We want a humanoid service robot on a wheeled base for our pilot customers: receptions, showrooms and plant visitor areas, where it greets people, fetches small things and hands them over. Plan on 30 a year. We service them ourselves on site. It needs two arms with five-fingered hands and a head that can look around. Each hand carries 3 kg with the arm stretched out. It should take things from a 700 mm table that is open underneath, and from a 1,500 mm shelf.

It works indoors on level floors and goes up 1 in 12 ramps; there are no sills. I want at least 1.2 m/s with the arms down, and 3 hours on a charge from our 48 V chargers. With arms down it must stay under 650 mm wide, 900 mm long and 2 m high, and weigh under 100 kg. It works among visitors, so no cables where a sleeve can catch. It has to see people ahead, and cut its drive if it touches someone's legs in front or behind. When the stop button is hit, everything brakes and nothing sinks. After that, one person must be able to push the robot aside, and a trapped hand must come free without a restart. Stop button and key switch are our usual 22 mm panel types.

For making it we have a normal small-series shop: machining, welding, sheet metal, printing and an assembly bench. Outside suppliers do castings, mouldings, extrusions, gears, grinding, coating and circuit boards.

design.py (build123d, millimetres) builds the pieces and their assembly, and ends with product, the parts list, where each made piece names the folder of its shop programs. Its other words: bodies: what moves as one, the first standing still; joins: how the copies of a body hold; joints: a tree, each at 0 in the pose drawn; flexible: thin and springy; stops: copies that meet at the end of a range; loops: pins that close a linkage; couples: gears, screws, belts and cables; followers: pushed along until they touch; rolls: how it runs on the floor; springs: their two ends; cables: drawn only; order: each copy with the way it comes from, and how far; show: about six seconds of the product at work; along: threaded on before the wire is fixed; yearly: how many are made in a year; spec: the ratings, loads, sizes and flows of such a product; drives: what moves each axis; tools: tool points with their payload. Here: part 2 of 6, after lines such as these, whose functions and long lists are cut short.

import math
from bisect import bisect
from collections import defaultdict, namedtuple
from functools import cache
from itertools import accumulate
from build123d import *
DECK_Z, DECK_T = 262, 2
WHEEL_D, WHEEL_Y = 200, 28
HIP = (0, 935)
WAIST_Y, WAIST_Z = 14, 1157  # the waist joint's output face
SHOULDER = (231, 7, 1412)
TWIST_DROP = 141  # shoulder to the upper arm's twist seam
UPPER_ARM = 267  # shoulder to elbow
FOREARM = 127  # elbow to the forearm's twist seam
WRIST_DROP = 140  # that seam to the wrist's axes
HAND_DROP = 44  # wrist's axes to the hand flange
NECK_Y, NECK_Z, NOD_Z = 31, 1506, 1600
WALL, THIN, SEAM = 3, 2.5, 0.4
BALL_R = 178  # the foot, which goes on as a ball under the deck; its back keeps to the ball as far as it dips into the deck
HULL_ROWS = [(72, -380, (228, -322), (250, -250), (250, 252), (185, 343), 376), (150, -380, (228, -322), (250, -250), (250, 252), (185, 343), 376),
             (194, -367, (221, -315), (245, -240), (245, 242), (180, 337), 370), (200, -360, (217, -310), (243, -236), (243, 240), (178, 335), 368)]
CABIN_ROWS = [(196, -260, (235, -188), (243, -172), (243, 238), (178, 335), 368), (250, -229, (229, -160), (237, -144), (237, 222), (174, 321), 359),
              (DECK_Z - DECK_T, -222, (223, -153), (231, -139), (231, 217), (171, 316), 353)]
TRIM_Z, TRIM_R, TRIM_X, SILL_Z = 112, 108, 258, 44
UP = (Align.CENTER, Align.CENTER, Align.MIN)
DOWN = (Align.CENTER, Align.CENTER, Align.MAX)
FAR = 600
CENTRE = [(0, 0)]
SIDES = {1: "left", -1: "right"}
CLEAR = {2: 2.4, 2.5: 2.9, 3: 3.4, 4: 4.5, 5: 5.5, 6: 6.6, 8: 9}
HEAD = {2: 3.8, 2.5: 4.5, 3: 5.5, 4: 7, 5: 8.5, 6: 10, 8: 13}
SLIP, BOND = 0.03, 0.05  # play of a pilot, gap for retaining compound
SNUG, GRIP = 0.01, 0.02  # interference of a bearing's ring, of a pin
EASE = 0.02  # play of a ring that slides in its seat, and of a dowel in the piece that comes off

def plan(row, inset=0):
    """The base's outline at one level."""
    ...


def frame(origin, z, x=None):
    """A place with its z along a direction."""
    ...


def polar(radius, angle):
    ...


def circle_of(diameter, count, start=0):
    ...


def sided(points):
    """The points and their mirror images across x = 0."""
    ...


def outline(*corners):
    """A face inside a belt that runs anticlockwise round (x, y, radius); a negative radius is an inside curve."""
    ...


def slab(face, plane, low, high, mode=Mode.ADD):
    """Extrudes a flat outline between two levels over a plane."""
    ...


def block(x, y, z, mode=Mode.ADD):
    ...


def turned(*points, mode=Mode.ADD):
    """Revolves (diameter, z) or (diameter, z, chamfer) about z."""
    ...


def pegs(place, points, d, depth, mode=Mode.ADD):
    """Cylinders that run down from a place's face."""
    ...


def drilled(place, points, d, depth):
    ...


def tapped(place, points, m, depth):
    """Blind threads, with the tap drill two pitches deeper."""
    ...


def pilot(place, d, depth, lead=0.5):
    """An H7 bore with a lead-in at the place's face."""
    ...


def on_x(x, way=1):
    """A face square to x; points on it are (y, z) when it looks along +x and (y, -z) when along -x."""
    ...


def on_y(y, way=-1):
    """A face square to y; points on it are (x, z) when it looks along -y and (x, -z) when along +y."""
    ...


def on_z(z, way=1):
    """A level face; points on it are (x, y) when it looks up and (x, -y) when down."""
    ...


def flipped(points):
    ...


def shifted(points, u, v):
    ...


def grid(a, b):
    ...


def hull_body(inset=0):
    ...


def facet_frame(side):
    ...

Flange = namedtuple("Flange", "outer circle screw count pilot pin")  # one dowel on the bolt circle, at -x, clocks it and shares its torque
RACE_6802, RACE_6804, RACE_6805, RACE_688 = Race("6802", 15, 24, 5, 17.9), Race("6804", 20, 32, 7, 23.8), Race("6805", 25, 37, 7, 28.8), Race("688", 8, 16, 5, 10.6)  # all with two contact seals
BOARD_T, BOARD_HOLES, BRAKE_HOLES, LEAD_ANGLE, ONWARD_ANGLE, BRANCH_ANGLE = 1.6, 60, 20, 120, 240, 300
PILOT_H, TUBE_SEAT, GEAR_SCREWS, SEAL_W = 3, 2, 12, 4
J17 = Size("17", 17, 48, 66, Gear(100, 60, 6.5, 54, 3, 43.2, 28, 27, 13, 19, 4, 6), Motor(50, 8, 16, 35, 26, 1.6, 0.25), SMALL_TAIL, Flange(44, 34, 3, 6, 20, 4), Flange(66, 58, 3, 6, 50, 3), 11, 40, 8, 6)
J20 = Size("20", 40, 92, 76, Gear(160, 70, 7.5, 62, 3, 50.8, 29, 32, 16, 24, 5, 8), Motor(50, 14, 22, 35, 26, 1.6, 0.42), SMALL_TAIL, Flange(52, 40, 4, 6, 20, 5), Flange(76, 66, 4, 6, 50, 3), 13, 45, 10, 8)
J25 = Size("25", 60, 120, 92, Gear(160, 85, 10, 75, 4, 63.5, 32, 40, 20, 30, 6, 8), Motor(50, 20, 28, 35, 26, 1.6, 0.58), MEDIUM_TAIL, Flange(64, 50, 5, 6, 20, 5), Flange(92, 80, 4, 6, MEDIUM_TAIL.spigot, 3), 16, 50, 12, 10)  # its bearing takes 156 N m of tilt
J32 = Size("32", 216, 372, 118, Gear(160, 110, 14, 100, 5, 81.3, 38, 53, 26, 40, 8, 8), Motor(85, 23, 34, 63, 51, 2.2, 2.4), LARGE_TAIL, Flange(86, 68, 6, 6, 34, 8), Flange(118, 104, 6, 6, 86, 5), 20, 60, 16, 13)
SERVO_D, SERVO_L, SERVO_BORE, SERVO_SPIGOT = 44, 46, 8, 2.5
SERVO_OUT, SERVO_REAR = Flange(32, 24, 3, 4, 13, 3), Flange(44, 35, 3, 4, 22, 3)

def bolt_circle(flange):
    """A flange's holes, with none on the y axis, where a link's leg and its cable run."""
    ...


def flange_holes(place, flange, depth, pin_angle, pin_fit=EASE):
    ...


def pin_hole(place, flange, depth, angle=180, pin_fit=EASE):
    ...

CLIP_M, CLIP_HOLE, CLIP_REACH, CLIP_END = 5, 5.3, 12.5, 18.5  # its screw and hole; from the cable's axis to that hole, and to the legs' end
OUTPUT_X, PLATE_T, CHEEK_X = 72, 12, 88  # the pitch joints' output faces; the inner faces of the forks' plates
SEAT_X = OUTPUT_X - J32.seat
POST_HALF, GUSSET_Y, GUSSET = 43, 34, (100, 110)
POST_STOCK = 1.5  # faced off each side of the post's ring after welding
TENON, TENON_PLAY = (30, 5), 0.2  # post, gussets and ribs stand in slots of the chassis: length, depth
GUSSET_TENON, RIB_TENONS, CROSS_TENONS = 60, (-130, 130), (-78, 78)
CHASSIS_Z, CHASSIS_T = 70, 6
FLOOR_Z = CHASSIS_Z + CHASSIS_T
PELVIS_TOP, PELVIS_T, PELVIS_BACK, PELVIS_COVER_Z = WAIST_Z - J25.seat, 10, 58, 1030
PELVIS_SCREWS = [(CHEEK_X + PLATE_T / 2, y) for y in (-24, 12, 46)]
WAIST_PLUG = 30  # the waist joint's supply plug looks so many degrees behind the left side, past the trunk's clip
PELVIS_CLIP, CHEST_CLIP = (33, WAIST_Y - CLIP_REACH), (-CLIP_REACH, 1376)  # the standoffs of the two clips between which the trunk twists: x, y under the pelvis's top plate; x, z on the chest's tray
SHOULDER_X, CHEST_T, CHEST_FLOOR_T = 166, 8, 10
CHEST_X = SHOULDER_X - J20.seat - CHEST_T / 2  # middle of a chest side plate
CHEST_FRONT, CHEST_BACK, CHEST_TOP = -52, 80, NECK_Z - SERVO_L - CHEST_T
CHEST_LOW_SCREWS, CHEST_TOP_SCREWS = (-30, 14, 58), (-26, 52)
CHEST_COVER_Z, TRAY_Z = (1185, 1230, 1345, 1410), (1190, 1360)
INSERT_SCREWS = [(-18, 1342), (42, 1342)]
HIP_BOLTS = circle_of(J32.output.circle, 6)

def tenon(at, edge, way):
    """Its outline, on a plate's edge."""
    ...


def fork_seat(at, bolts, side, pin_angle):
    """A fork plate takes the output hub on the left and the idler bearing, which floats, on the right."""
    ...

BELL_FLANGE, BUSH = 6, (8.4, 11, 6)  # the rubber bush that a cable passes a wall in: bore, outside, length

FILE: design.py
@cache
def make_output_hub():
    """z = 0 lies on the joint's output face."""
    f, long = J32.output, CHEEK_X - OUTPUT_X
    with BuildPart() as hub:
        turned((f.pilot, 0, 0.5), (f.outer - 2, 0, 0.5), (f.outer - 2, long, 0.5), (f.pilot - SLIP, long), (f.pilot - SLIP, long + PILOT_H, 0.5), (f.pilot - 5, long + PILOT_H, 0.5), (f.pilot - 5, PILOT_H + 1), (f.pilot, PILOT_H + 1))
        drilled(on_z(long), circle_of(f.circle, 6, 30), CLEAR[6], long)
        pin_hole(on_z(long), f, long)
    return hub.part


def make_pelvis_plate(side):
    low, high = sorted((side * CHEEK_X, side * (CHEEK_X + PLATE_T)))
    top = PELVIS_TOP - PELVIS_T
    with BuildPart() as plate:
        slab(outline((*HIP, 46), (PELVIS_BACK, PELVIS_COVER_Z - 15), (PELVIS_BACK, top), (-34, top)), Plane.YZ, low, high)
        fork_seat(HIP, HIP_BOLTS, side, -90)
        slab(outline((0, 1019, 13), (22, 1019, 13)), Plane.YZ, low, high, Mode.SUBTRACT)
        tapped(on_z(top), [(side * x, y) for x, y in PELVIS_SCREWS], 6, 13)
        tapped(on_y(PELVIS_BACK, 1), [((low + high) / 2, -PELVIS_COVER_Z)], 4, 7)
    return plate.part


def make_pelvis_top():
    x = CHEEK_X + PLATE_T + 2
    with BuildPart() as plate:
        slab(outline((-x + 5, -29, 5), (0, -26, 20), (x - 5, -29, 5), (x - 5, PELVIS_BACK - 5, 5), (0, WAIST_Y, J25.outer / 2 + 1), (-x + 5, PELVIS_BACK - 5, 5)), Plane.XY, PELVIS_TOP - PELVIS_T, PELVIS_TOP)
        flange_holes(on_z(PELVIS_TOP) * Pos(0, WAIST_Y) * Rot(Z=90 + WAIST_PLUG), J25.mount, PELVIS_T, 90)
        drilled(on_z(PELVIS_TOP), [PELVIS_CLIP], CLIP_M, PELVIS_T)
        drilled(on_z(PELVIS_TOP), sided(PELVIS_SCREWS), CLEAR[6], PELVIS_T)
    return plate.part


def make_chest_floor():
    x, top = CHEST_X + 7, WAIST_Z + CHEST_FLOOR_T
    with BuildPart() as plate:
        slab(outline((-x + 4, CHEST_FRONT + 14, 4), (x - 4, CHEST_FRONT + 14, 4), (x - 4, CHEST_BACK - 14, 4), (-x + 4, CHEST_BACK - 14, 4)), Plane.XY, WAIST_Z, top)
        flange_holes(on_z(WAIST_Z, -1) * Pos(0, -WAIST_Y), J25.output, CHEST_FLOOR_T, 90)
        for side in SIDES:
            slab(outline((side * 55, WAIST_Y - 22, 14), (side * 55, WAIST_Y + 22, 14)), Plane.XY, WAIST_Z, top, Mode.SUBTRACT)
        drilled(on_z(top), sided([(CHEST_X, y) for y in CHEST_LOW_SCREWS]), CLEAR[5], CHEST_FLOOR_T)
    return plate.part


@cache
def make_chest_side():
    """Both sides are alike; x = 0 is the plate's middle."""
    low, half = WAIST_Z + CHEST_FLOOR_T, CHEST_T / 2
    with BuildPart() as plate:
        slab(outline((CHEST_FRONT + 10, low), (CHEST_BACK - 10, low), (CHEST_BACK, low + 10), (CHEST_BACK, CHEST_TOP - 25), (CHEST_BACK - 18, CHEST_TOP), (CHEST_FRONT + 16, CHEST_TOP), (CHEST_FRONT, CHEST_TOP - 25),
                     (CHEST_FRONT, low + 10)), Plane.YZ, -half, half)
        drilled(on_x(half) * Pos(*SHOULDER[1:]), CENTRE, J20.mount.pilot, CHEST_T)
        drilled(on_x(half) * Pos(*SHOULDER[1:]), bolt_circle(J20.mount), CLEAR[4], CHEST_T)
        pin_hole(on_x(half) * Pos(*SHOULDER[1:]), J20.mount, CHEST_T, 90)
        for z0, z1 in ((1200, 1228), (1272, 1310)):
            slab(outline((-20, z0, 14), (48, z0, 14), (48, z1, 14), (-20, z1, 14)), Plane.YZ, -half, half, Mode.SUBTRACT)
        drilled(on_x(half), INSERT_SCREWS, 4, CHEST_T)
        tapped(on_z(low, -1), [(0, -y) for y in CHEST_LOW_SCREWS], 5, 12)
        tapped(on_z(CHEST_TOP), [(0, y) for y in CHEST_TOP_SCREWS], 4, 10)
        tapped(on_y(CHEST_BACK, 1), [(0, -z) for z in CHEST_COVER_Z], 4, 10)
        tapped(on_y(CHEST_FRONT), [(0, z) for z in TRAY_Z], 4, 10)
    return plate.part


def make_chest_top():
    x, top = CHEST_X + 6, CHEST_TOP + CHEST_T
    with BuildPart() as plate:
        slab(outline((-x + 4, CHEST_FRONT + 20, 4), (x - 4, CHEST_FRONT + 20, 4), (x - 4, CHEST_BACK - 22, 4), (-x + 4, CHEST_BACK - 22, 4)), Plane.XY, CHEST_TOP, top)
        flange_holes(on_z(top) * Pos(0, NECK_Y), SERVO_REAR, CHEST_T, 180)
        for side in SIDES:
            slab(outline((side * 52, -6, 16), (side * 52, 32, 16)), Plane.XY, CHEST_TOP, top, Mode.SUBTRACT)
        drilled(on_z(top), sided([(CHEST_X, y) for y in CHEST_TOP_SCREWS]), CLEAR[4], CHEST_T)
    return plate.part


# ---------------------------------------------------------------- arm and neck brackets
# A bracket's foot lies on an output face at z = 0 and runs along +y to its web, whose ring takes the next joint at z = stand.
# With 3 kg in the outstretched hand, the brackets from shoulder to forearm give 4 mm in all.
Bracket = namedtuple("Bracket", "foot foot_t half web web_t ring stand")
ROLL_FACE, ELBOW_FACE = 48, 44  # these output faces lie so far before the arm's middle
WRIST_HALF, CRANK_DROP, CRANK_R = 29, 42, 27
SHOULDER_BRACKET = Bracket(J20.output, 8, 26, J20.seat - ROLL_FACE, 8, J20.mount, SHOULDER[0] - SHOULDER_X)
UPPER_BRACKET = Bracket(J20.output, 10, 26, TWIST_DROP - J17.seat - 8, 8, J17.mount, -ROLL_FACE)
ELBOW_BRACKET = Bracket(J17.output, 10, 21, J17.seat - ELBOW_FACE, 8, J17.mount, UPPER_ARM - TWIST_DROP)
FOREARM_BRACKET = Bracket(J17.output, 9, 21, FOREARM - SERVO_L - 7, 7, SERVO_REAR, -ELBOW_FACE)
WRIST_BRACKET = Bracket(SERVO_OUT, 6, 20, WRIST_HALF, 8, SERVO_REAR, CRANK_DROP)
HAND_FLANGE = Flange(42, 31.5, 3, 4, 20, 3)
YOKE_FACE = 22  # the deviation actuator's output face, from the wrist's middle
HAND_BRACKET = Bracket(SERVO_OUT, 5, 16, HAND_DROP - 6, 6, HAND_FLANGE, -YOKE_FACE)
NECK_WEB = 6
NECK_BRACKET = Bracket(SERVO_OUT, 6, 16, 18, 6, SERVO_REAR, NOD_Z - NECK_Z - NECK_WEB)
UPPER_TAB, FOREARM_TAB, TAB_SCREW, SLEEVE_COVER_AT = 42, 32, 8, (11, 20)
WRIST_COVER_AT, POST_AT, SHOULDER_CABLE_AT = (11, 12), (74, 88), 16
SHOULDER_HAUNCH, WRIST_HAUNCH, ELBOW_RIB = 8, 16, (4, 20)  # how far the corners are filled; thickness and height of the elbow's ribs
UPPER_RIBS, FOREARM_RIBS, RIB_CORNER = (30, 19), (28, 27), 5.5  # the window between two ribs, and their height


def bracket(b, tab=0, straight=0, pin_angle=90, foot_pin_fit=EASE):
    """Foot and web with their pilots and bolt circles. A tab reaches past the ring for the cover. straight: how far the web keeps the foot's width."""
    way, r = math.copysign(1, b.stand), b.ring.outer / 2
    root, far = 0 if way > 0 else b.foot_t, abs(b.stand)
    neck = [(b.half + 10, far - r - 2, -10)] if r > b.half + 1 and far > r + 20 else []
    half = [(b.half, -root), *([(b.half, straight + 1)] if root and r > b.half else []), *neck]
    tip = [(0, far, r), (TAB_SCREW + 3, far + tab - 3, 3), (-TAB_SCREW - 3, far + tab - 3, 3), (0, far, r)] if tab else [(0, far, r)]
    web = outline(*half, *tip, *((-c[0], *c[1:]) for c in half[::-1]))
    slab(outline((0, 0, b.half), (b.half, b.web + b.web_t), (-b.half, b.web + b.web_t)), Plane.XY, 0, b.foot_t)
    slab(web, Plane((0, 0, 0), (-way, 0, 0), (0, 1, 0)), b.web, b.web + b.web_t)
    flange_holes(on_z(0, -1), b.foot, b.foot_t, 90, foot_pin_fit)
    flange_holes(frame((0, b.web + b.web_t * (way < 0), b.stand), (0, -way, 0)), b.ring, b.web_t, pin_angle)
    if tab:
        tapped(on_z(b.stand - tab, -1), sided([(TAB_SCREW, -b.web - b.web_t / 2)]), 3, 7)


def ribs(b, j, window, deep):
    """Two ribs stand on the foot from the joint's housing to the web. The cable and its plug pass the window between them."""
    start = j.outer / 2 + 1
    block((-b.half, b.half), (start, b.web), (-deep, 0))
    slab(outline(*[(u * (window / 2 - RIB_CORNER), y, RIB_CORNER) for u, y in ((-1, start + 10), (1, start + 10), (1, b.web - 7), (-1, b.web - 7))]), Plane.XY, -deep, b.foot_t, Mode.SUBTRACT)


def cable_slot(plane, start, stop, low, high):
    slab(outline((0, start, 4), (0, stop, 4)), plane, low, high, Mode.SUBTRACT)


@cache
def make_shoulder_bracket():
    b = SHOULDER_BRACKET
    with BuildPart() as part:
        bracket(b)
        block((-b.half, b.half), (b.web - SHOULDER_HAUNCH, b.web), (0, b.stand - J20.outer / 2 - 2))
        drilled(on_y(b.web - SHOULDER_HAUNCH), [(0, SHOULDER_CABLE_AT)], BUSH[1], b.web_t + SHOULDER_HAUNCH)
    return part.part


@cache
def make_cable_grip():
    """Keeps the shoulder's twist off the next plug; the cable bends away in its flared mouth at z = 0."""
    outer, long = BUSH[1] + 0.08, SHOULDER_BRACKET.web_t + SHOULDER_HAUNCH
    with BuildPart() as grip:
        turned((BUSH[0], 0), (outer, 0), (outer, long), (ARM_CABLE, long), (ARM_CABLE, 5))
    return grip.part


@cache
def make_upper_arm_bracket():
    b = UPPER_BRACKET
    with BuildPart() as part:
        bracket(b, UPPER_TAB, UPPER_RIBS[1])
        ribs(b, J20, *UPPER_RIBS)
    return part.part


@cache
def make_elbow_bracket():
    b = ELBOW_BRACKET
    with BuildPart() as part:
        bracket(b)
        with BuildPart():  # with its ribs the web is a channel
            (thick, high), r = ELBOW_RIB, RIB_CORNER
            block((-b.half, b.half), (b.web - high, b.web), (b.foot_t, b.stand - 20))
            x = b.half - thick - r
            slab(outline((-x, b.foot_t + r, r), (x, b.foot_t + r, r), (x, b.stand, r), (-x, b.stand, r)), Plane.XZ, -b.web, 0, Mode.SUBTRACT)
            drilled(on_y(0), [(0, b.stand)], J17.outer + 1, b.web)
        cable_slot(Plane.XZ, 58, 88, -b.web - b.web_t, -b.web)
        drilled(on_y(b.web), sided([SLEEVE_COVER_AT]), 3, b.web_t)
    return part.part


@cache
def make_forearm_bracket():
    b = FOREARM_BRACKET
    with BuildPart() as part:
        bracket(b, FOREARM_TAB, FOREARM_RIBS[1])
        ribs(b, J17, *FOREARM_RIBS)
    return part.part


@cache
def make_wrist_bracket():
    b, race = WRIST_BRACKET, RACE_688
    with BuildPart() as part:
        slab(outline((0, 0, b.half), (b.half, b.web + b.web_t), (-b.half, b.web + b.web_t)), Plane.XY, 0, b.foot_t)
        slab(outline((-b.half, 0), (b.half, 0), (b.half, b.foot_t), (0, b.stand, SERVO_D / 2), (0, WRIST_DROP, 12), (0, b.stand, SERVO_D / 2), (-b.half, b.foot_t)), Plane.XZ, -b.web - b.web_t, -b.web)
        block((-b.half, b.half), (b.web - WRIST_HAUNCH, b.web), (0, b.stand - SERVO_D / 2 - 1))
        flange_holes(on_z(0, -1), b.foot, b.foot_t, 90, pin_fit=-GRIP)
        flange_holes(on_y(b.web) * Pos(0, b.stand), b.ring, b.web_t, 90)
        pilot(on_y(b.web) * Pos(0, WRIST_DROP), race.outer + EASE, race.width, 0.3)
        drilled(on_y(b.web), [(0, WRIST_DROP)], race.outer - 2, b.web_t)
        drilled(on_y(b.web), sided([(POST_X, z) for z in POST_AT]), CLEAR[4], b.web_t)
        tapped(on_y(b.web + b.web_t, 1), flipped(sided([WRIST_COVER_AT])), 3, 7)
    return part.part


POST_X, CHEEK_Y, ROD_Y, WRIST_RANGE = 8, 36, 29.05, 70
ROD_PIN, ROD_EYE, ROD_T = 6, 8, 4  # the bushes in the rod's eyes
NEEDLE_Y, NEEDLE_BOSS = 29.3, 16
STRUT_EDGE, STRUT_NECK = 2, (17, 9)  # the cheek's rib beside the rod: its edge; where it runs into each boss, and with what radius
COIL_AT, COIL_SIDE, COIL_Z, COIL_PITCH = (16.5, 0), 23, 74, 12  # the wrist cable's service loop
NEEDLE_BEARING_BORE = 8  # shaft diameter, inside the needles
NEEDLE_BEARING_OD = 12  # outside diameter, once pressed in
NEEDLE_BEARING_L = 8  # width
NEEDLE_BEARING_NEEDLE = 1.5  # needle diameter
NEEDLE_BEARING_N = 15  # needles
NEEDLE_BEARING_WALL = 0.5  # cup wall


def make_needle_bearing_cup():
    with BuildPart() as cup:
        Cylinder(NEEDLE_BEARING_OD / 2, NEEDLE_BEARING_L)
        fillet(cup.edges().filter_by(GeomType.CIRCLE), 0.8 * NEEDLE_BEARING_WALL)  # drawn and rolled over
        Cylinder(NEEDLE_BEARING_OD / 2 - NEEDLE_BEARING_WALL, NEEDLE_BEARING_L - 2 * NEEDLE_BEARING_WALL, mode=Mode.SUBTRACT)
        Cylinder(NEEDLE_BEARING_BORE / 2 + 0.2 * NEEDLE_BEARING_NEEDLE, NEEDLE_BEARING_L, mode=Mode.SUBTRACT)  # the lips keep the cage in
    return Pos(0, 0, NEEDLE_BEARING_L / 2) * cup.part


def make_needle_bearing_needles():
    middle, room = (NEEDLE_BEARING_BORE + NEEDLE_BEARING_NEEDLE) / 2, NEEDLE_BEARING_L - 2 * NEEDLE_BEARING_WALL
    with BuildPart() as needles:
        Cylinder(middle + 0.25 * NEEDLE_BEARING_NEEDLE, room - 0.2)  # the cage
        Cylinder(middle - 0.2 * NEEDLE_BEARING_NEEDLE, room, mode=Mode.SUBTRACT)
        with PolarLocations(middle, NEEDLE_BEARING_N):
            Cylinder(NEEDLE_BEARING_NEEDLE / 2 - 0.01, room - 0.4 * NEEDLE_BEARING_NEEDLE - 0.6)
    return Pos(0, 0, NEEDLE_BEARING_L / 2) * needles.part


@cache
def make_wrist_cheek(side):
    """A strut from the crank's trunnion to the yoke's: it takes the rod's force back in the rod's own plane, so that none bends the bracket's web. In the bracket's coordinates."""
    x, front, (neck, r), axes = side * POST_X, CHEEK_Y + 6, STRUT_NECK, (CRANK_DROP, WRIST_DROP)
    post = [(x, z, 6) for z in POST_AT]
    round_both = lambda boss: [(0, CRANK_DROP, boss), *post, (0, WRIST_DROP, boss)]
    rib = round_both(NEEDLE_BOSS / 2) + [(-side * (STRUT_EDGE + r), z, -r) for z in (WRIST_DROP - neck, CRANK_DROP + neck)]
    with BuildPart() as cheek:
        slab(outline(*post), Plane.XZ, -WRIST_HALF, NEEDLE_Y)
        slab(outline(*rib[::side]), Plane.XZ, NEEDLE_Y, CHEEK_Y)
        slab(outline(*round_both(11)[::side]), Plane.XZ, CHEEK_Y, front)
        for z in axes:
            pilot(on_y(-front) * Pos(0, z), NEEDLE_BEARING_OD - GRIP, front - NEEDLE_Y, 0.3)
        tapped(on_y(WRIST_HALF, 1), [(x, -z) for z in POST_AT], 4, 10)
    return cheek.part


@cache
def make_wrist_yoke():
    """Origin where the wrist's axes cross; the actuator's rear face lies toward -x."""
    back, inner, outer = YOKE_FACE - SERVO_L, SERVO_D / 2 + 0.5, WRIST_HALF - 0.2
    with BuildPart() as yoke:
        slab(outline((outer, -8), (outer, 8), (0, 0, SERVO_D / 2), (-outer, 8), (-outer, -8), (0, 0, SERVO_D / 2)), Plane.YZ, back - 5, back)
        for side in SIDES:
            block((back, YOKE_FACE - 1), (side * inner, side * outer), (-8, 8))
            block((back, CRANK_R + 5.5), (side * inner, side * outer), (-5.5, 5.5))
            drilled(on_y(side * outer, side), CENTRE, NEEDLE_BEARING_BORE - GRIP, outer - inner)
            drilled(on_y(side * outer, side), [(CRANK_R, 0)], 5, outer - inner)
        drilled(on_x(back), CENTRE, SERVO_REAR.pilot, 5)
        drilled(on_x(back), bolt_circle(SERVO_REAR), CLEAR[3], 5)
        pin_hole(on_x(back), SERVO_REAR, 5, 90)
    return yoke.part


CRANK_T = 2 * WRIST_HALF - 0.2 - SERVO_L


@cache
def make_wrist_crank():
    """z = 0 lies on the actuator's output."""
    with BuildPart() as crank:
        slab(outline((0, 0, 17), (CRANK_R, 0, 6)), Plane.XY, 0, CRANK_T)
        drilled(on_z(0, -1), CENTRE, SERVO_OUT.pilot, PILOT_H)
        drilled(on_z(CRANK_T), CENTRE, NEEDLE_BEARING_BORE - GRIP, CRANK_T)
        drilled(on_z(CRANK_T), bolt_circle(SERVO_OUT), CLEAR[3], CRANK_T)
        drilled(on_z(CRANK_T), bolt_circle(SERVO_OUT), 6, CRANK_T - 5)
        pin_hole(on_z(CRANK_T), SERVO_OUT, CRANK_T, pin_fit=-GRIP)
        drilled(on_z(CRANK_T), [(CRANK_R, 0)], 5, CRANK_T)
    return crank.part


@cache
def make_wrist_rod():
    """With crank and yoke it forms a parallelogram; at the ends of the range it carries 650 N, and 1520 N at a stall, which is 180 MPa where it clears the trunnions' bosses."""
    long, eye, (x, y) = WRIST_DROP - CRANK_DROP, ROD_EYE / 2 + 2.2, polar(CRANK_R, 180 - WRIST_RANGE)
    with BuildPart() as rod:
        slab(outline((0, 0, eye), (0, long, eye), (x, long - y, -NEEDLE_BOSS / 2 - 0.4), (0, long / 2, eye), (x, y, -NEEDLE_BOSS / 2 - 0.4)), Plane.XY, 0, ROD_T)
        drilled(on_z(ROD_T), [(0, 0), (0, long)], ROD_EYE, ROD_T)
    return rod.part


@cache
def make_hand_bracket():
    b = HAND_BRACKET
    with BuildPart() as part:
        bracket(b, pin_angle=180, foot_pin_fit=-GRIP)
        cable_slot(Plane.XY, 20, 31, 0, b.foot_t)
    return part.part


def make_neck_bracket():
    with BuildPart() as part:
        bracket(NECK_BRACKET)
    return part.part


NECK_D, NECK_LOW, NECK_HIGH, NECK_LINE = 72, 1472, 1553, 1542
NECK_PILOT = SERVO_OUT.pilot + 0.05


def make_neck_sleeve():
    """z = 0 lies on the yaw actuator's output."""
    low, high, line = NECK_LOW - NECK_Z, NECK_HIGH - NECK_Z, NECK_LINE - NECK_Z
    with BuildPart() as sleeve:
        turned((NECK_D - 5, low), (NECK_D, low, 0.5), (NECK_D, line), (NECK_D - 2, line), (NECK_D - 2, high, 0.5), (NECK_D - 7, high), (NECK_D - 7, NECK_WEB), (NECK_PILOT, NECK_WEB), (NECK_PILOT, 0, 0.5), (NECK_D - 5, 0))
        drilled(on_z(NECK_WEB), bolt_circle(SERVO_OUT), CLEAR[3], NECK_WEB)
        pin_hole(on_z(NECK_WEB), SERVO_OUT, NECK_WEB, pin_fit=-GRIP)
    return sleeve.part


NOD_FACE = NECK_BRACKET.web - SERVO_L  # x of the nodding actuator's output
FACE_Y, FACE_T = -38, 4  # the front of the head carrier
EYE_Z, LENS_Z, SCREEN_Z = 1731, 1629, 1676
EYE_SCREWS, SCREEN_SCREWS, LENS_SCREWS = sided([(22, EYE_Z)]), sided([(38, SCREEN_Z)]), sided([(11, LENS_Z)])
FACE_SCREWS = sided([(40, 1612), (40, 1714)])

def make_head_carrier():
    x, back = NOD_FACE, FACE_Y + FACE_T
    with BuildPart() as carrier:
        slab(outline((-41, 1609, 5), (41, 1609, 5), (41, 1738, 5), (-41, 1738, 5)), Plane.XZ, -back, -FACE_Y)
        slab(outline((back, 1604), (back + 12, 1574, -30), (NECK_Y, NOD_Z, 16), (back + 14, 1656), (back, 1656)), Plane.YZ, x - 5, x)
        flange_holes(on_x(x) * Pos(NECK_Y, NOD_Z), SERVO_OUT, 5, 90, pin_fit=-GRIP)
        slab(outline((-10, 1660, 8), (18, 1660, 8), (18, 1702, 8), (-10, 1702, 8)), Plane.XZ, -back, -FACE_Y, Mode.SUBTRACT)
        drilled(on_y(FACE_Y), EYE_SCREWS + SCREEN_SCREWS + LENS_SCREWS + FACE_SCREWS, CLEAR[3], FACE_T)
        drilled(on_y(FACE_Y), [(0, EYE_Z), (0, LENS_Z)], BUSH[1], FACE_T)
    return carrier.part


# ---------------------------------------------------------------- base
CASTOR_D, CASTOR_W, CASTOR_PLATE, CASTOR_T, CASTOR_HOLES, CASTOR_TRAIL = 50, 20, 60, 2.5, 48, 23
FRONT_CASTOR, REAR_CASTOR = (182, -278), (155, 264)
# On each side a swing arm rocks on the chassis, with the drive wheel at its nose and a castor at its tail. All six wheels carry without a spring, each its share of the weight.
# The pivot lies so high that the arm gives the tyre back what braking throws onto the front castors
ARM_X, ARM_T, ARM_HALF, ARM_BOSS, ARM_ARCH, ARM_CORNER = 160, 20, 15, 25, 30, 7
AXLE_Z, PIVOT_Y, PIVOT_Z = WHEEL_D / 2, 150, 140
SWING = 4  # each way; the foot of a 1 in 12 ramp takes 3.5
HEEL, ARM_TAIL = (60, 78), (40, 19.5)  # where the stops meet the chassis, before and behind the pivot; the tail's length and height
SEAT_SCREWS, SEAT_WAY = [(ARM_X + ARM_T / 2 - REAR_CASTOR[0], v) for v in (-12, 12)], (64, 76)  # from the rear castor's middle; the chassis's opening round it
WHEEL_W, WHEEL_FLANGE = 50, Flange(48, 36, 5, 4, 22, None)
PIVOT_D, PIVOT_L, THRUST_T = 12, 50, 2
FORK_GAP_HALF, FORK_FLOOR, FORK_CHEEKS, FORK_FOOT = ARM_T / 2 + THRUST_T + 0.2, 30, (26, 16), 16  # the pivot block is a fork: inner and outer cheek; half its foot
BLOCK_SCREWS = grid(2 * FORK_GAP_HALF + FORK_CHEEKS[1], 2 * FORK_FOOT - 12)
RIB_X, RIB_T, RIB_H, RIB_L = 108, 6, 24, 600
RAIL_X, RAIL_Y, RAIL_SCREWS, RAIL_H = (233, 247), (-170, 196), (22, 40), 18
HULL_SEAM, DECK_SEAM = -2, 8
DECK_MAGNET, DECK_MAGNETS = (12, 3), {-1: [(221, -40), (120, -193)], 1: [(221, 60), (120, 325)]}  # in the rim of each left quarter; the steel decks lift off them
HATCH_MAGNET, HATCH_MAGNET_AT = (6, 2), (27.5, -234, 222)
END_LUGS, BUMPER_LEADS = sided([(172, -320), (40, 350)]), [(-45, -348), (-120, 334)]
BATTERY, BATTERY_Y, MAT_T, STRAP_Y, STRAP_T, STRAP_W, STRAP_FOOT = (200, 128, 155), 250, 2, 260, 2, 40, 22
BATTERY_SOCKET = (70, -35)  # its mouth, from the pack's middle
STRAP_SCREWS = [(s * (BATTERY[0] / 2 + 17), STRAP_Y + v) for s in SIDES for v in (-11, 11)]
SCANNER_Y, SCANNER_Z, STAND_Y = -322, 160, -286
SCANNER_SCREWS, SCANNER_STAND_SCREWS = shifted(grid(40, 0)[1:3], 0, SCANNER_Y), sided([(14, STAND_Y + 20)])
POWER_BOARD, POWER_HOLES, POWER_AT, SPACER_L = (156, 70), grid(146, 60), (62, -216), 8
CHEST_BOARD, CHEST_HOLES = (110, 70), grid(100, 60)
INLET_Y, OUTLET_Y, BUS_Y = -23, 16, 29  # the rows of plugs on both boards
POWER_IN, POWER_LOOP, POWER_PRECHARGE, POWER_BUS = (6, INLET_Y), (-18, INLET_Y), (-36, INLET_Y), (9, BUS_Y)
POWER_OUT = {name: (18 * k - 63, OUTLET_Y) for k, name in enumerate(("wheels", "pedestal", "trunk", "charger", "main switch", "standing pair", "converter", "safety relay"))}
CHEST_DRIVE, CHEST_STANDING, CHEST_STOP = (0, INLET_Y), (24, INLET_Y), (-30, INLET_Y)
TRUNK_PEGS = sided([(6.17, 2.33)])  # of the trunk's plugs, Molex Mega-Fit
CHEST_OUT = {name: (x, OUTLET_Y) for name, x in (("left", -38), ("neck", -20), ("right", -2), ("computer", 22), ("release", 40))}
Unit = namedtuple("Unit", "length width height fins")  # a bought box with a screw tab at each end
BASE_PC, WHEEL_DRIVER, CONVERTER, RESISTOR, CHEST_PC = Unit(130, 90, 46, 9), Unit(76, 44, 32, 5), Unit(56, 46, 28, 5), Unit(56, 30, 16, 3), Unit(110, 104, 52, 9)
SAFETY_RELAY = Unit(60, 40, 30, 1)
UNITS_AT = {BASE_PC: Pos(-110, -236), WHEEL_DRIVER: Pos(-180, -158), CONVERTER: Pos(184, -108), RESISTOR: Pos(-184, -108), SAFETY_RELAY: Pos(186, -256)}
CONTACTORS, CONTACTOR_SCREWS = [(192, -206), (192, -156)], sided([(26, 0)])
TAB_T = 3
DUCT, DUCT_X = (25, 300, 25), 104  # all leads between nose and tail lie in two ducts, inboard of the wheels
CARRIER, CARRIER_SCREWS = (4, 16), {-1: [(60, -366), (180, -334)], 1: [(70, 361), (165, 339)]}  # the rail behind the contact edges: its faces, in from the hull's; its screws beside those of the side rails


def unit_screws(u):
    return sided([(u.length / 2 + 6, 0)])


def flat(place, points):
    return [tuple((place * Pos(*p)).position)[:2] for p in points]


CHASSIS_TAPS = {5: sided(shifted(grid(CASTOR_HOLES, CASTOR_HOLES), *FRONT_CASTOR)), 3: shifted(POWER_HOLES, *POWER_AT),
                4: STRAP_SCREWS + SCANNER_STAND_SCREWS + sided(CARRIER_SCREWS[-1] + CARRIER_SCREWS[1]) + [p for u, at in UNITS_AT.items() for p in flat(at, unit_screws(u))] + [p for c in CONTACTORS for p in shifted(CONTACTOR_SCREWS, *c)]}
PIVOT_SCREWS = sided(shifted(BLOCK_SCREWS, ARM_X + ARM_T / 2, PIVOT_Y))
RAIL_FLOOR_SCREWS = sided([(sum(RAIL_X) / 2 - 2, y + s * RAIL_SCREWS[0]) for y in RAIL_Y for s in SIDES])


def make_chassis():
    with BuildPart() as chassis:
        extrude(Face(plan((CHASSIS_Z, *HULL_ROWS[0][1:]), 4)), CHASSIS_T, (0, 0, 1))
        for side in SIDES:
            for x, half in ((ARM_X + ARM_T - 1, 104), (ARM_X - 8, 44)):  # ways for the wheel and for the arm's boss
                slab(outline(*[(side * u, WHEEL_Y + v, 6) for u, v in ((x + 6, 6 - half), (300, 6 - half), (300, half - 6), (x + 6, half - 6))][::side]), Plane.XY, CHASSIS_Z, FLOOR_Z, Mode.SUBTRACT)
        with BuildSketch(Plane.XY.offset(CHASSIS_Z)):
            with Locations(*sided([REAR_CASTOR])):
                RectangleRounded(*SEAT_WAY, 6)
        extrude(amount=CHASSIS_T, mode=Mode.SUBTRACT)
        for x, y0, y1 in ((75, -160, -85), (75, 85, 170), (70, 215, 290)):
            slab(outline((-x, y0, 14), (x, y0, 14), (x, y1, 14), (-x, y1, 14)), Plane.XY, CHASSIS_Z, FLOOR_Z, Mode.SUBTRACT)
        long, post = TENON[0], PLATE_T + 2 * POST_STOCK
        slots = [(SEAT_X - PLATE_T / 2, 0, post, long), *sided([(RIB_X, y, RIB_T, long) for y in RIB_TENONS]),
                 *((x, y, long, RIB_T) for x in (SEAT_X + POST_STOCK + GUSSET_TENON, *CROSS_TENONS) for y in (-GUSSET_Y, GUSSET_Y))]
        for x, y, wide, deep in slots:
            with Locations((x, y, CHASSIS_Z)):
                Box(wide + TENON_PLAY, deep + TENON_PLAY, CHASSIS_T, align=UP, mode=Mode.SUBTRACT)
        for d, points in (*CHASSIS_TAPS.items(), (CLEAR[6], PIVOT_SCREWS), (CLEAR[4], RAIL_FLOOR_SCREWS + END_LUGS), (BUSH[1], BUMPER_LEADS)):
            drilled(on_z(FLOOR_Z), points, d, CHASSIS_T)
    return chassis.part


@cache
def make_chassis_rib():
    with BuildPart() as rib:
        slab(outline((-RIB_L / 2, 0), (-RIB_L / 2, -8), (-RIB_L / 4, -RIB_H), (RIB_L / 4, -RIB_H), (RIB_L / 2, -8), (RIB_L / 2, 0)), Plane.XY, 0, RIB_T)
        for at in RIB_TENONS:
            slab(tenon(at, 0, 1), Plane.XY, 0, RIB_T)
    return rib.part


@cache
def make_cross_rib():
    with BuildPart() as rib:
        Box(2 * RIB_X - RIB_T, RIB_H, RIB_T, align=(Align.CENTER, Align.MAX, Align.MIN))
        for at in CROSS_TENONS:
            slab(tenon(at, 0, 1), Plane.XY, 0, RIB_T)
    return rib.part


@cache
def make_castor_plate():
    with BuildPart() as plate:
        Box(CASTOR_PLATE, CASTOR_PLATE, CASTOR_T, align=DOWN)
        fillet(plate.edges().filter_by(Axis.Z), 5)
        drilled(on_z(0), grid(CASTOR_HOLES, CASTOR_HOLES), 6.2, CASTOR_T)
        turned((0, -2), (29, -2), (36.8, -5.6), (8, -5.6), (8, -12.2), (11.6, -12.2), (7.2, -14), (0, -14))
    return plate.part


@cache
def make_castor_fork():
    axle = CASTOR_D / 2 - CHASSIS_Z
    with BuildPart() as fork:
        slab(outline((-CASTOR_TRAIL, axle, 7.8), (20, -18), (20, -10), (-20, -10)), Plane.XZ, -14.5, 14.5)
        block((-50, 50), (-12.5, 12.5), (-70, -12), Mode.SUBTRACT)
        turned((0, -10), (40, -10), (36.8, -5.7), (0, -5.7))
        drilled(on_z(0), CENTRE, 8.2, 13)
        pegs(on_y(-18), [(-CASTOR_TRAIL, axle)], 6, 36)
    return fork.part


@cache
def make_castor_wheel():
    with BuildPart() as wheel:
        w = CASTOR_W / 2
        turned((6.2, -12.3), (15, -12.3), (15, -4), (33, -4), (33, -w), (CASTOR_D, -w, 2.5), (CASTOR_D, w, 2.5), (33, w), (33, 4), (15, 4), (15, 12.3), (6.2, 12.3))
    return wheel.part


@cache
def make_swing_arm():
    """Origin at the pivot, in the arm's middle plane. At each end of the swing a heel lies flat on the chassis."""
    wheel, tail, low, (long, high), r = (WHEEL_Y - PIVOT_Y, AXLE_Z - PIVOT_Z), REAR_CASTOR[1] - PIVOT_Y, FLOOR_Z - PIVOT_Z, ARM_TAIL, ARM_CORNER
    front, rear = ([(*tuple(Vector(way * u, low + EASE - corner).rotate(Axis.Z, way * SWING))[:2], -corner) for u, corner in zip(HEEL, (0, r))][::way] for way in (-1, 1))
    start, end = tail - long / 2, tail + long / 2
    with BuildPart() as arm:
        slab(outline((*wheel, ARM_BOSS), *front, (0, -ARM_HALF - ARM_ARCH - 3, -ARM_ARCH), *rear, (start, low), (end, low), (end, low + high), (start, low + high + r, -r), (0, 0, ARM_HALF)), Plane.YZ, -ARM_T / 2, ARM_T / 2)
        drilled(on_x(ARM_T / 2), CENTRE, 16, ARM_T)
        drilled(on_x(ARM_T / 2), [wheel], WHEEL_FLANGE.pilot, ARM_T)
        drilled(on_x(ARM_T / 2) * Pos(*wheel), bolt_circle(WHEEL_FLANGE), CLEAR[5], ARM_T)
        drilled(on_z(low + high), [(0, tail + v) for _, v in SEAT_SCREWS], CLEAR[6], high)
    return arm.part


@cache
def make_castor_seat():
    """Carries a rear castor under the swing arm's tail."""
    with BuildPart() as seat:
        with BuildSketch():
            RectangleRounded(CASTOR_PLATE, CASTOR_PLATE, 5)
        extrude(amount=CHASSIS_T)
        drilled(on_z(CHASSIS_T), grid(CASTOR_HOLES, CASTOR_HOLES), 5, CHASSIS_T)
        drilled(on_z(CHASSIS_T), SEAT_SCREWS, 6, CHASSIS_T)
    return seat.part


@cache
def make_pivot_block():
    """x = 0 is the arm's middle plane. The pivot screw's shoulder bears in both cheeks."""
    inner, outer, high = -FORK_GAP_HALF - FORK_CHEEKS[0], FORK_GAP_HALF + FORK_CHEEKS[1], PIVOT_Z - FLOOR_Z
    with BuildPart() as part:
        slab(outline((-FORK_FOOT, 0), (FORK_FOOT, 0), (FORK_FOOT, 16), (0, high, 13), (-FORK_FOOT, 16)), Plane.YZ, inner, outer)
        block((-FORK_GAP_HALF, FORK_GAP_HALF), (-FAR, FAR), (FORK_FLOOR, FAR), Mode.SUBTRACT)
        pilot(on_x(outer) * Pos(0, high), PIVOT_D, PIVOT_L)
        drilled(on_x(outer), [(0, high)], 10, outer - inner)
        tapped(on_z(0, -1), BLOCK_SCREWS, 6, 12)
    return part.part


@cache
def make_duct():
    with BuildPart() as duct:
        Box(*DUCT, align=UP)
        with Locations((0, 0, 1.2)):
            Box(DUCT[0] - 2.4, DUCT[1], DUCT[2] - 2.4, align=UP, mode=Mode.SUBTRACT)
    return duct.part


@cache
def make_hub_stator():
    """z = 0 lies on the swing arm."""
    f = WHEEL_FLANGE
    with BuildPart() as stator:
        turned((0, 46), (0, 8), (12, 8), (12, -4), (f.pilot - SLIP, -4, 0.5), (f.pilot - SLIP, 0), (f.outer, 0), (f.outer, 12), (140, 12), (140, 40), (30, 40), (30, 46))
        drilled(on_z(0, -1), bolt_circle(f), f.screw, 12)
    return stator.part


@cache
def make_hub_wheel():
    low, high = 3, 3 + WHEEL_W
    with BuildPart() as wheel:
        turned((WHEEL_FLANGE.outer + 0.1, low + 2), (156, low + 2), (160, low), (WHEEL_D, low, 7), (WHEEL_D, high, 7), (160, high), (156, high - 2), (0, high - 2), (0, 46.1), (30.1, 46.1), (30.1, 41), (142, 41), (142, 11.9),
               (WHEEL_FLANGE.outer + 0.1, 11.9))
    return wheel.part


@cache
def make_side_rail():
    half = (RAIL_X[1] - RAIL_X[0]) / 2
    with BuildPart() as rail:
        Box(2 * half, 2 * RAIL_SCREWS[1] + 14, RAIL_H, align=UP)
        tapped(on_z(0, -1), [(-2, s * RAIL_SCREWS[0]) for s in SIDES], 4, 9)
        drilled(on_x(half), [(s * RAIL_SCREWS[1], RAIL_H - 7) for s in SIDES], 4, 2 * half)
    return rail.part


def make_battery():
    with BuildPart() as pack:
        Box(*BATTERY, align=UP)
        fillet(pack.edges().filter_by(Axis.Y), 4)
        block((BATTERY_SOCKET[0] - 30, BATTERY_SOCKET[0]), (BATTERY_SOCKET[1] - 10, BATTERY_SOCKET[1] + 10), (BATTERY[2], BATTERY[2] + 12))  # keyed socket
    return pack.part


def make_battery_mat():
    with BuildPart() as mat:
        with BuildSketch():
            RectangleRounded(BATTERY[0] - 2, BATTERY[1] - 2, 4)
        extrude(amount=MAT_T)
    return mat.part


def bent_strip(path, thickness, low, high):
    """A strip along x whose inner bend radius is one thickness. path: its middle line in y and z."""
    points = [Vector(p) for p in path]
    sides = []
    for way in (1, -1):
        side = []
        for k, p in enumerate(points):
            runs = [(b - a).normalized() for a, b in zip(points[max(k - 1, 0):k + 1], points[max(k - 1, 0) + 1:k + 2])]
            out = [Vector(r.Y, -r.X) * way for r in runs]
            if len(runs) == 1 or k in (0, len(points) - 1):
                side.append((*tuple(p + out[0] * thickness / 2)[:2], 0))
            else:
                turn = runs[0].cross(runs[1]).Z
                centre = p + (runs[1] - runs[0]) * 1.5 * thickness
                side.append((centre.X, centre.Y, 2 * thickness if turn * way > 0 else -thickness))
        sides += side[::way]
    slab(outline(*sides), Plane.YZ, low, high)


BATTERY_Z = MAT_T - 0.3
STRAP_HALF, STRAP_TOP = BATTERY[0] / 2 + STRAP_T / 2 + 0.3, BATTERY_Z + BATTERY[2] + STRAP_T / 2
STRAP_PATH = [(-STRAP_HALF - STRAP_FOOT, STRAP_T / 2), (-STRAP_HALF, STRAP_T / 2), (-STRAP_HALF, STRAP_TOP), (STRAP_HALF, STRAP_TOP), (STRAP_HALF, STRAP_T / 2), (STRAP_HALF + STRAP_FOOT, STRAP_T / 2)]
STRAP_HOLES = [(y - STRAP_Y, x) for x, y in STRAP_SCREWS]
STAND_W = 52
STAND_PATH = [(SCANNER_Y - 26, SCANNER_Z - STRAP_T / 2), (STAND_Y, SCANNER_Z - STRAP_T / 2), (STAND_Y, FLOOR_Z + STRAP_T / 2), (STAND_Y + 30, FLOOR_Z + STRAP_T / 2)]


def make_battery_strap():
    """Lies along y in its own coordinates."""
    with BuildPart() as strap:
        bent_strip(STRAP_PATH, STRAP_T, -STRAP_W / 2, STRAP_W / 2)
        drilled(on_z(STRAP_T), STRAP_HOLES, CLEAR[4], STRAP_T)
    return strap.part


def make_scanner_stand():
    t = STRAP_T
    with BuildPart() as stand:
        bent_strip(STAND_PATH, t, -STAND_W / 2, STAND_W / 2)
        drilled(on_z(SCANNER_Z), SCANNER_SCREWS, CLEAR[3], t)
        drilled(on_z(FLOOR_Z + t), SCANNER_STAND_SCREWS, CLEAR[4], t)
    return stand.part


SCANNER_BODY, SCANNER_D, SCANNER_TOP = 56, 44, 254


def make_scanner():
    shelf = HULL_ROWS[-1][0] - SCANNER_Z - 1
    with BuildPart() as scanner:
        Box(SCANNER_BODY, SCANNER_BODY, shelf, align=UP)
        fillet(scanner.edges().filter_by(Axis.Z), 3)
        turned((0, shelf), (SCANNER_D, shelf), (SCANNER_D, shelf + 14), (SCANNER_D - 2, shelf + 14), (SCANNER_D - 2, SCANNER_TOP - SCANNER_Z - 10), (SCANNER_D, SCANNER_TOP - SCANNER_Z - 10), (SCANNER_D, SCANNER_TOP - SCANNER_Z, 2),
               (0, SCANNER_TOP - SCANNER_Z))
        drilled(on_z(0, -1), shifted(SCANNER_SCREWS, 0, -SCANNER_Y), 3, 8)
        corners = grid(SCANNER_BODY - 10, SCANNER_BODY - 10)  # the heads of its lid's screws
        pegs(on_z(shelf + 1.5), corners, HEAD[3], 1.5)
        drilled(on_z(shelf + 1.5), corners, 2.5, 1.2)
    return scanner.part


@cache
def make_unit(u):
    with BuildPart() as unit:
        Box(u.length, u.width, u.height, align=UP)
        Box(u.length + 24, 16, TAB_T, align=UP)
        with Locations((0, 0, u.height)):
            with GridLocations(0, u.width / (u.fins + 1), 1, u.fins):
                Box(u.length, u.width / (u.fins + 1) / 2, u.height / 6, align=DOWN, mode=Mode.SUBTRACT)
        drilled(on_z(TAB_T), unit_screws(u), CLEAR[4], TAB_T)
    return unit.part


CONTACTOR_H = 56


@cache
def make_contactor():
    with BuildPart() as contactor:
        slab(outline((-26, 0, 6), (0, 0, 19), (26, 0, 6), (0, 0, 19)), Plane.XY, 0, TAB_T)
        Cylinder(18.5, CONTACTOR_H - 8, align=UP)
        pegs(on_z(CONTACTOR_H), sided([(9, 0)]), 8, 8)
        drilled(on_z(TAB_T), CONTACTOR_SCREWS, CLEAR[4], TAB_T)
    return contactor.part


def make_power_board(size, holes, plug_pegs):
    with BuildPart() as board:
        Box(*size, BOARD_T, align=UP)
        drilled(on_z(BOARD_T), holes, 3.2, BOARD_T)
        drilled(on_z(BOARD_T), plug_pegs, 3, BOARD_T)
    return board.part


TRAY_T, TRAY_WAY, HUB_Z, CHEST_PC_Z = 5, (68, 1262), 1215, 1312


def make_chest_tray():
    x = CHEST_X + 7
    with BuildPart() as tray:
        slab(outline((-x + 6, TRAY_Z[0] - 8, 6), (x - 6, TRAY_Z[0] - 8, 6), (x - 6, TRAY_Z[1] + 4, 6), (*CHEST_CLIP, 10), (-x + 6, TRAY_Z[1] + 4, 6)), Plane.XZ, -CHEST_FRONT, TRAY_T - CHEST_FRONT)
        face = on_y(CHEST_FRONT - TRAY_T)
        drilled(face, sided([(CHEST_X, z) for z in TRAY_Z]), CLEAR[4], TRAY_T)
        drilled(face, shifted(unit_screws(CHEST_PC), 0, CHEST_PC_Z), 4, TRAY_T)
        drilled(face, shifted(CHEST_HOLES, 0, HUB_Z), 3, TRAY_T)
        drilled(face, [TRAY_WAY], BUSH[1], TRAY_T)
        drilled(face, [CHEST_CLIP], CLEAR[CLIP_M], TRAY_T)
    return tray.part


# The front panel: its devices at (x, z), with hole, bezel and how far each stands out. The stop button stands in a well.
PANEL_R, PANEL_CENTRE, PANEL_HALF, PANEL_Z = 469, 97, 154, (83, 158)
Device = namedtuple("Device", "hole bezel out deep sunk", defaults=[0.6])
STOP, KEY, MAIN, BUTTON, PORT = Device(22, 40, 26, 40, 7), Device(22, 30, 6, 40), Device(22, 30, 6, 44), Device(19, 24, 2.5, 30), Device(16, 21, 3, 22)
DEVICES = [(STOP, 122, 119), (KEY, 74, 117), (BUTTON, 30, 104), (BUTTON, -18, 106), (PORT, -78, 136), (PORT, -78, 104), (MAIN, -118, 117)]
PANEL_T, PANEL_BEVEL, PANEL_SCREWS = 3.5, 38, sided([(104, 152), (146, 89)])


def device_frame(d, x, z):
    turn = math.asin(x / PANEL_R)
    out = Vector(math.sin(turn), -math.cos(turn))
    return frame(Vector(0, PANEL_CENTRE, z) + out * (PANEL_R - d.sunk), out, (math.cos(turn), math.sin(turn), 0))


@cache
def make_device(d):
    with BuildPart() as device:
        if d is STOP:
            turned((0, -d.deep), (d.hole, -d.deep), (d.hole, 0), (d.bezel, 0), (d.bezel, 5, 1), (20, 6), (20, 13), (31, 14), (31, d.out - 4), (24, d.out - 1), (0, d.out))
        else:
            turned((0, -d.deep), (d.hole, -d.deep), (d.hole, 0), (d.bezel, 0), (d.bezel, d.out, 1), (d.hole - 3, d.out), (d.hole - 3, d.out - 1.5), (0, d.out - 1.5))
            with Locations((0, 0, d.out - 1.5)):
                if d is not BUTTON:
                    Box(d.hole / 2, d.hole / 6, 6, align=DOWN, mode=Mode.SUBTRACT)
    return device.part


@cache
def make_device_nut(hole):
    with BuildPart() as nut:
        with BuildSketch():
            RegularPolygon(hole / 2 + 2, 6, major_radius=False)
            Circle(hole / 2, mode=Mode.SUBTRACT)
        extrude(amount=-4)
    return nut.part


def panel_window(grow):
    x, (low, high) = PANEL_HALF + grow, PANEL_Z
    return outline((-x, low - grow), (x, low - grow), (x, high - 18 + grow), (x - 16, high + grow), (16 - x, high + grow), (-x, high - 18 + grow))


def panel_sheet(radius, thick, grow):
    """A curved sheet in the panel's outline."""
    with BuildPart() as sheet:
        with Locations((0, PANEL_CENTRE, 60)):
            Cylinder(radius, 120, align=UP)
            Cylinder(radius - thick, 120, align=UP, mode=Mode.SUBTRACT)
        slab(panel_window(grow), Plane.XZ, 300, 400, Mode.INTERSECT)
    return sheet.part


def panel_recess():
    """The hull is bevelled all round the panel."""
    (low, high), flare, rise = PANEL_Z, 60, 60 * math.tan(math.radians(PANEL_BEVEL))
    with BuildPart() as band:
        turned((2 * PANEL_R, low), (2 * (PANEL_R + flare), low - rise), (2 * (PANEL_R + flare), high + rise), (2 * PANEL_R, high))
    with BuildPart() as recess:
        loft([Plane.XZ.offset(out - panel_y(PANEL_HALF)).location * panel_window(grow) for out, grow in ((1, 0), (flare + 1, rise))])
        add(band.part.moved(Pos(0, PANEL_CENTRE - 0.5)), mode=Mode.INTERSECT)
    return recess.part


def make_control_panel():
    with BuildPart() as panel:
        add(panel_sheet(PANEL_R, 3, -0.3))
        for d, x, z in DEVICES:
            seat, r = device_frame(d, x, z), d.bezel / 2 + 0.5
            pegs(seat, CENTRE, d.hole + 8, PANEL_T)
            if d is STOP:
                pegs(seat * Pos(Z=d.sunk - 2), CENTRE, d.bezel + 14, d.sunk - 2 + PANEL_T)
                with Locations(seat):
                    Cone(r, r + 5, d.sunk + 1, align=UP, mode=Mode.SUBTRACT)
            else:
                drilled(seat * Pos(Z=2), CENTRE, 2 * r, 2)
            drilled(seat, CENTRE, d.hole + 0.3, PANEL_T)
        for x, z in PANEL_SCREWS:
            face = on_y(panel_y(x) + 0.8)
            drilled(face * Pos(Z=4), [(x, z)], 6, 4)
            drilled(face, [(x, z)], 3.2, 5)
    return panel.part


def panel_y(x):
    return PANEL_CENTRE - math.sqrt(PANEL_R ** 2 - x ** 2)


LAMP, LAMP_TAPER = (76, 14, 4), 9


def lamp_frames():
    rear = []
    for side in SIDES:
        (a, b), (c, d) = ([Vector(side * x, y, row[0]) for x, y in row[4:6]] for row in CABIN_ROWS[:2])
        rear.append(Location(Plane((a + b) * 0.14 + (c + d) * 0.36, (b - a + d - c).normalized() * side, (b - a + d - c).cross(c - a + d - b) * side)) * Pos(0, 0, -0.4))
    return [facet_frame(side) for side in SIDES] + rear


def lamp_outline(grow):
    x, y, r = LAMP[0] / 2 - 1.5, LAMP[1] / 2 - 1.5, 1.5 + grow
    return outline((LAMP_TAPER - x, -y, r), (x - LAMP_TAPER, -y, r), (x, y, r), (-x, y, r))


@cache
def make_lamp_lens():
    with BuildPart() as lens:
        slab(lamp_outline(0), Plane.XY, 0.5 - LAMP[2], 0.5)
    return lens.part


@cache
def make_lamp_strip():
    with BuildPart() as strip:
        with Locations((0, 0, 0.5 - LAMP[2])):
            Box(LAMP[0] - 24, 8, 3, align=DOWN)
    return strip.part


HATCH = (40, 202, 244)  # half width, from, to
BEAD = (18, 21, 0.7)  # the wheel trim's bead snaps into a groove of the hull, and is prised out at its open ends: from, to, height


# Above the deck the foot's front is slimmer than its ball. As the shin leans forward, two sprung leaves under the deck follow it and keep the gap shut
SHUTTER_T, SHUTTER_PLAY, SHUTTER_NOSE, SHUTTER_LAP = 4, 0.25, 1.4, (-1, 50)
SHUTTER_Z = DECK_Z - DECK_T - SHUTTER_PLAY - SHUTTER_T
SHUTTER_PIVOT, SHUTTER_PIN, SHUTTER_RANGE, SHUTTER_END = (186, -58), (4, 14), (-0.5, 9.5), -52
SHUTTER_EDGE, SHUTTER_BACK = (3.5, 181), (-19, 197)  # both are arcs: y of the centre, radius
SHUTTER_LUG, SHUTTER_LUG_AT = (5, 10), (178, -108, 254)  # thickness and width; the middle of the spring's seat
SPRING_D, SPRING_WIRE, SPRING_FITTED, SPRING_FREE, SPRING_COILS = 8, 0.7, 22, 38, 11  # 8 to 4.5 N, which is 2.5 to 1 N on the foot


def shutter_turned(angle):
    """The left leaf's place when it has swung in so far."""
    return Pos(*SHUTTER_PIVOT) * Rot(Z=-angle) * Pos(*SHUTTER_PIVOT).inverse()


def make_shutter(side):
    (x, y, z), (thick, wide), top, middle = SHUTTER_LUG_AT, SHUTTER_LUG, SHUTTER_Z + SHUTTER_T, SHUTTER_Z + SHUTTER_T / 2
    with BuildPart() as leaf:
        pegs(on_z(top), [(0, SHUTTER_BACK[0])], 2 * SHUTTER_BACK[1], SHUTTER_T)
        drilled(on_z(top), [(0, SHUTTER_EDGE[0])], 2 * SHUTTER_EDGE[1], SHUTTER_T)
        chamfer(leaf.edges().filter_by(GeomType.CIRCLE).group_by(SortBy.RADIUS)[0], SHUTTER_NOSE)
        block((SHUTTER_LAP[0], FAR), (-FAR, SHUTTER_END), (0, FAR), Mode.INTERSECT)
        block(SHUTTER_LAP, (-FAR, 0), (middle + side * SHUTTER_PLAY / 2, middle - side * SHUTTER_T), Mode.SUBTRACT)
        block((x - thick, x), (y - wide / 2, y + wide / 2), (z - SPRING_D / 2, top))
        pegs(on_x(x + 3), [(y, z)], SPRING_D - 2.5, 3)
        drilled(on_z(top), [SHUTTER_PIVOT], SHUTTER_PIN[0] + SHUTTER_PLAY, SHUTTER_T)
        if side < 0:
            mirror(about=Plane.YZ, mode=Mode.REPLACE)
    return leaf.part


def shutter_bed():
    """The left leaf's room in the hull's shelf. Its back wall and the end of the spring's trough are the stops."""
    (x, y, z), (thick, wide), top = SHUTTER_LUG_AT, SHUTTER_LUG, DECK_Z - DECK_T
    with BuildPart() as bed:
        block((x - 20, x + SPRING_FITTED - 8), (y - wide / 2 - 1, y + wide / 2 + 4), (z - SPRING_D / 2 - 0.5, top))
        with Locations(shutter_turned(SHUTTER_RANGE[1])):
            block((0, x - thick - EASE), (-FAR, 0), (0, FAR), Mode.SUBTRACT)
        with BuildPart():
            pegs(shutter_turned(SHUTTER_RANGE[0]) * on_z(top), shifted([polar(3, 110)], 0, SHUTTER_BACK[0]), 2 * (SHUTTER_BACK[1] + 3 + EASE), SHUTTER_T + SHUTTER_PLAY + EASE)
            block((0, FAR), (-FAR, SHUTTER_END + 3.5), (0, FAR), Mode.INTERSECT)
        pegs(on_x(x + SPRING_FITTED), [(y, z)], SPRING_D + 1, 10)
        pegs(on_z(top - SHUTTER_PLAY), [SHUTTER_PIVOT], SHUTTER_PIN[0] - PIN_GRIP, SHUTTER_PIN[1])
    return bed.part


@cache
def make_shutter_spring():
    with BuildPart() as spring:
        Cylinder(SPRING_D / 2, SPRING_FITTED, align=UP)
        Hole(SPRING_D / 2 - SPRING_WIRE)
    return spring.part


def hatch_block(grow):
    with BuildPart() as part:
        block((-HATCH[0] - grow, HATCH[0] + grow), (-280, -200), (HATCH[1] - grow, HATCH[2] + grow))
    return part.part


def make_hatch():
    with BuildPart() as inside:
        add(hull_body(WALL / 2 - 0.1))
        add(hatch_block(-7.5), mode=Mode.SUBTRACT)
    with BuildPart() as hatch:
        add(hatch_block(-0.8))
        add(hull_body(), mode=Mode.INTERSECT)
        add(inside.part, mode=Mode.SUBTRACT)
        add(hull_body(WALL), mode=Mode.SUBTRACT)
        x, y, z = HATCH_MAGNET_AT
        pegs(on_y(y, 1), sided([(x, -z)]), HATCH_MAGNET[0] + 3, 14)
        add(hull_body(), mode=Mode.INTERSECT)
        drilled(on_y(y, 1), sided([(x, -z)]), HATCH_MAGNET[0] + 0.2, HATCH_MAGNET[1])
    return hatch.part

@cache
def hull_shell():
    rim, magnets, (lug_x, lug_y, lug_z) = on_z(DECK_Z - DECK_T), sided(DECK_MAGNETS[-1] + DECK_MAGNETS[1]), HATCH_MAGNET_AT
    with BuildPart() as room:
        add(hull_body(WALL))
        add(panel_sheet(PANEL_R + 20, 25, 6.5), mode=Mode.SUBTRACT)  # the ledge behind the panel
        for x, z in PANEL_SCREWS:
            drilled(on_y(panel_y(x)), [(x, z)], 8, 13)
        for x, y in END_LUGS:
            block((x - 6, x + 6), (y - math.copysign(7, y), math.copysign(400, y)), (FLOOR_Z, FLOOR_Z + 16), Mode.SUBTRACT)
        for side in SIDES:  # a collar round each wheel's opening
            r = TRIM_R + 12
            slab(outline((WHEEL_Y - r, FLOOR_Z + 0.5), (WHEEL_Y + r, FLOOR_Z + 0.5), (WHEEL_Y, TRIM_Z, r)), Plane.YZ, *sorted((side * (TRIM_X - 24), side * TRIM_X)), Mode.SUBTRACT)
            block((side * (HATCH[0] - 6), side * (HATCH[0] + 3)), (-280, lug_y + 4), (lug_z - 5, lug_z + 5), Mode.SUBTRACT)
            x, y, z = SHUTTER_LUG_AT
            block((side * (x - 18), side * (x + SPRING_FITTED + WALL)), (y - 9, y + 12), (z - SPRING_D / 2 - WALL, DECK_Z), Mode.SUBTRACT)
        block((-FAR, FAR), (-FAR, SHUTTER_END + 8), (SHUTTER_Z - THIN, DECK_Z), Mode.SUBTRACT)  # the shutters' shelf
        drilled(rim, sided([SHUTTER_PIVOT]), 3 * SHUTTER_PIN[0], SHUTTER_PIN[1] + 2)
    with BuildPart() as mouth:
        extrude(Face(plan(CABIN_ROWS[-1], 18)), 2 * WALL, (0, 0, -1))
        block((-FAR, FAR), (-FAR, SHUTTER_END + 8), (0, FAR), Mode.SUBTRACT)
        pegs(rim, CENTRE, 2 * BALL_R + 5, 10)
        add([shutter_bed(), shutter_bed().mirror(Plane.YZ)])
    with BuildPart() as rebate:
        add(hatch_block(0))
        add(hull_body(WALL / 2), mode=Mode.SUBTRACT)
    with BuildPart() as shell:
        add(hull_body())
        add(room.part, mode=Mode.SUBTRACT)
        add(rebate.part, mode=Mode.SUBTRACT)
        add(hatch_block(-7), mode=Mode.SUBTRACT)
        add(mouth.part, mode=Mode.SUBTRACT)
        pegs(rim, magnets, DECK_MAGNET[0] + 3, DECK_MAGNET[1] + 2)
        drilled(rim, magnets, DECK_MAGNET[0] + 0.2, DECK_MAGNET[1])
        add(panel_sheet(PANEL_R + 30, 33, 0), mode=Mode.SUBTRACT)
        add(panel_recess(), mode=Mode.SUBTRACT)
        with BuildSketch(Plane.XZ.offset(300)):
            add(panel_window(-2.5))
            with Locations(*PANEL_SCREWS):
                Circle(6, mode=Mode.SUBTRACT)
        extrude(amount=100, mode=Mode.SUBTRACT)
        for x, z in PANEL_SCREWS:
            drilled(on_y(panel_y(x)), [(x, z)], 2.2, 12)
        drilled(on_z(FLOOR_Z, -1), flipped(END_LUGS), 3.2, 13)
        block((-29, 29), (SCANNER_Y - 29, SCANNER_Y + 29), (180, 210), Mode.SUBTRACT)
        for side in SIDES:
            face = frame((side * TRIM_X, WHEEL_Y, TRIM_Z), (side, 0, 0))
            drilled(face, CENTRE, 2 * TRIM_R + 0.2, 30)
            drilled(face * Pos(Z=-BEAD[0] + 0.2), CENTRE, 2 * (TRIM_R + BEAD[2] + 0.2), BEAD[1] - BEAD[0] + 0.4)
            block((side * (lug_x - 5), side * HATCH[0]), (lug_y, lug_y + 4), (lug_z - 5, lug_z + 5))
            drilled(on_y(lug_y), [(side * lug_x, lug_z)], HATCH_MAGNET[0] + 0.2, HATCH_MAGNET[1])
            drilled(on_x(side * TRIM_X, side), [(y + s * RAIL_SCREWS[1], side * (FLOOR_Z + RAIL_H - 7)) for y in RAIL_Y for s in SIDES], CLEAR[4], 15)
        for place in lamp_frames():
            slab(lamp_outline(0.1), Plane(place), -7, 2, Mode.SUBTRACT)
    return shell.part


def make_hull(way, side):
    # The hull is in quarters, which fit the printer
    with BuildPart() as piece:
        add(hull_shell())
        block((0, side * FAR), (HULL_SEAM, way * FAR), (0, FAR), Mode.INTERSECT)
    return piece.part
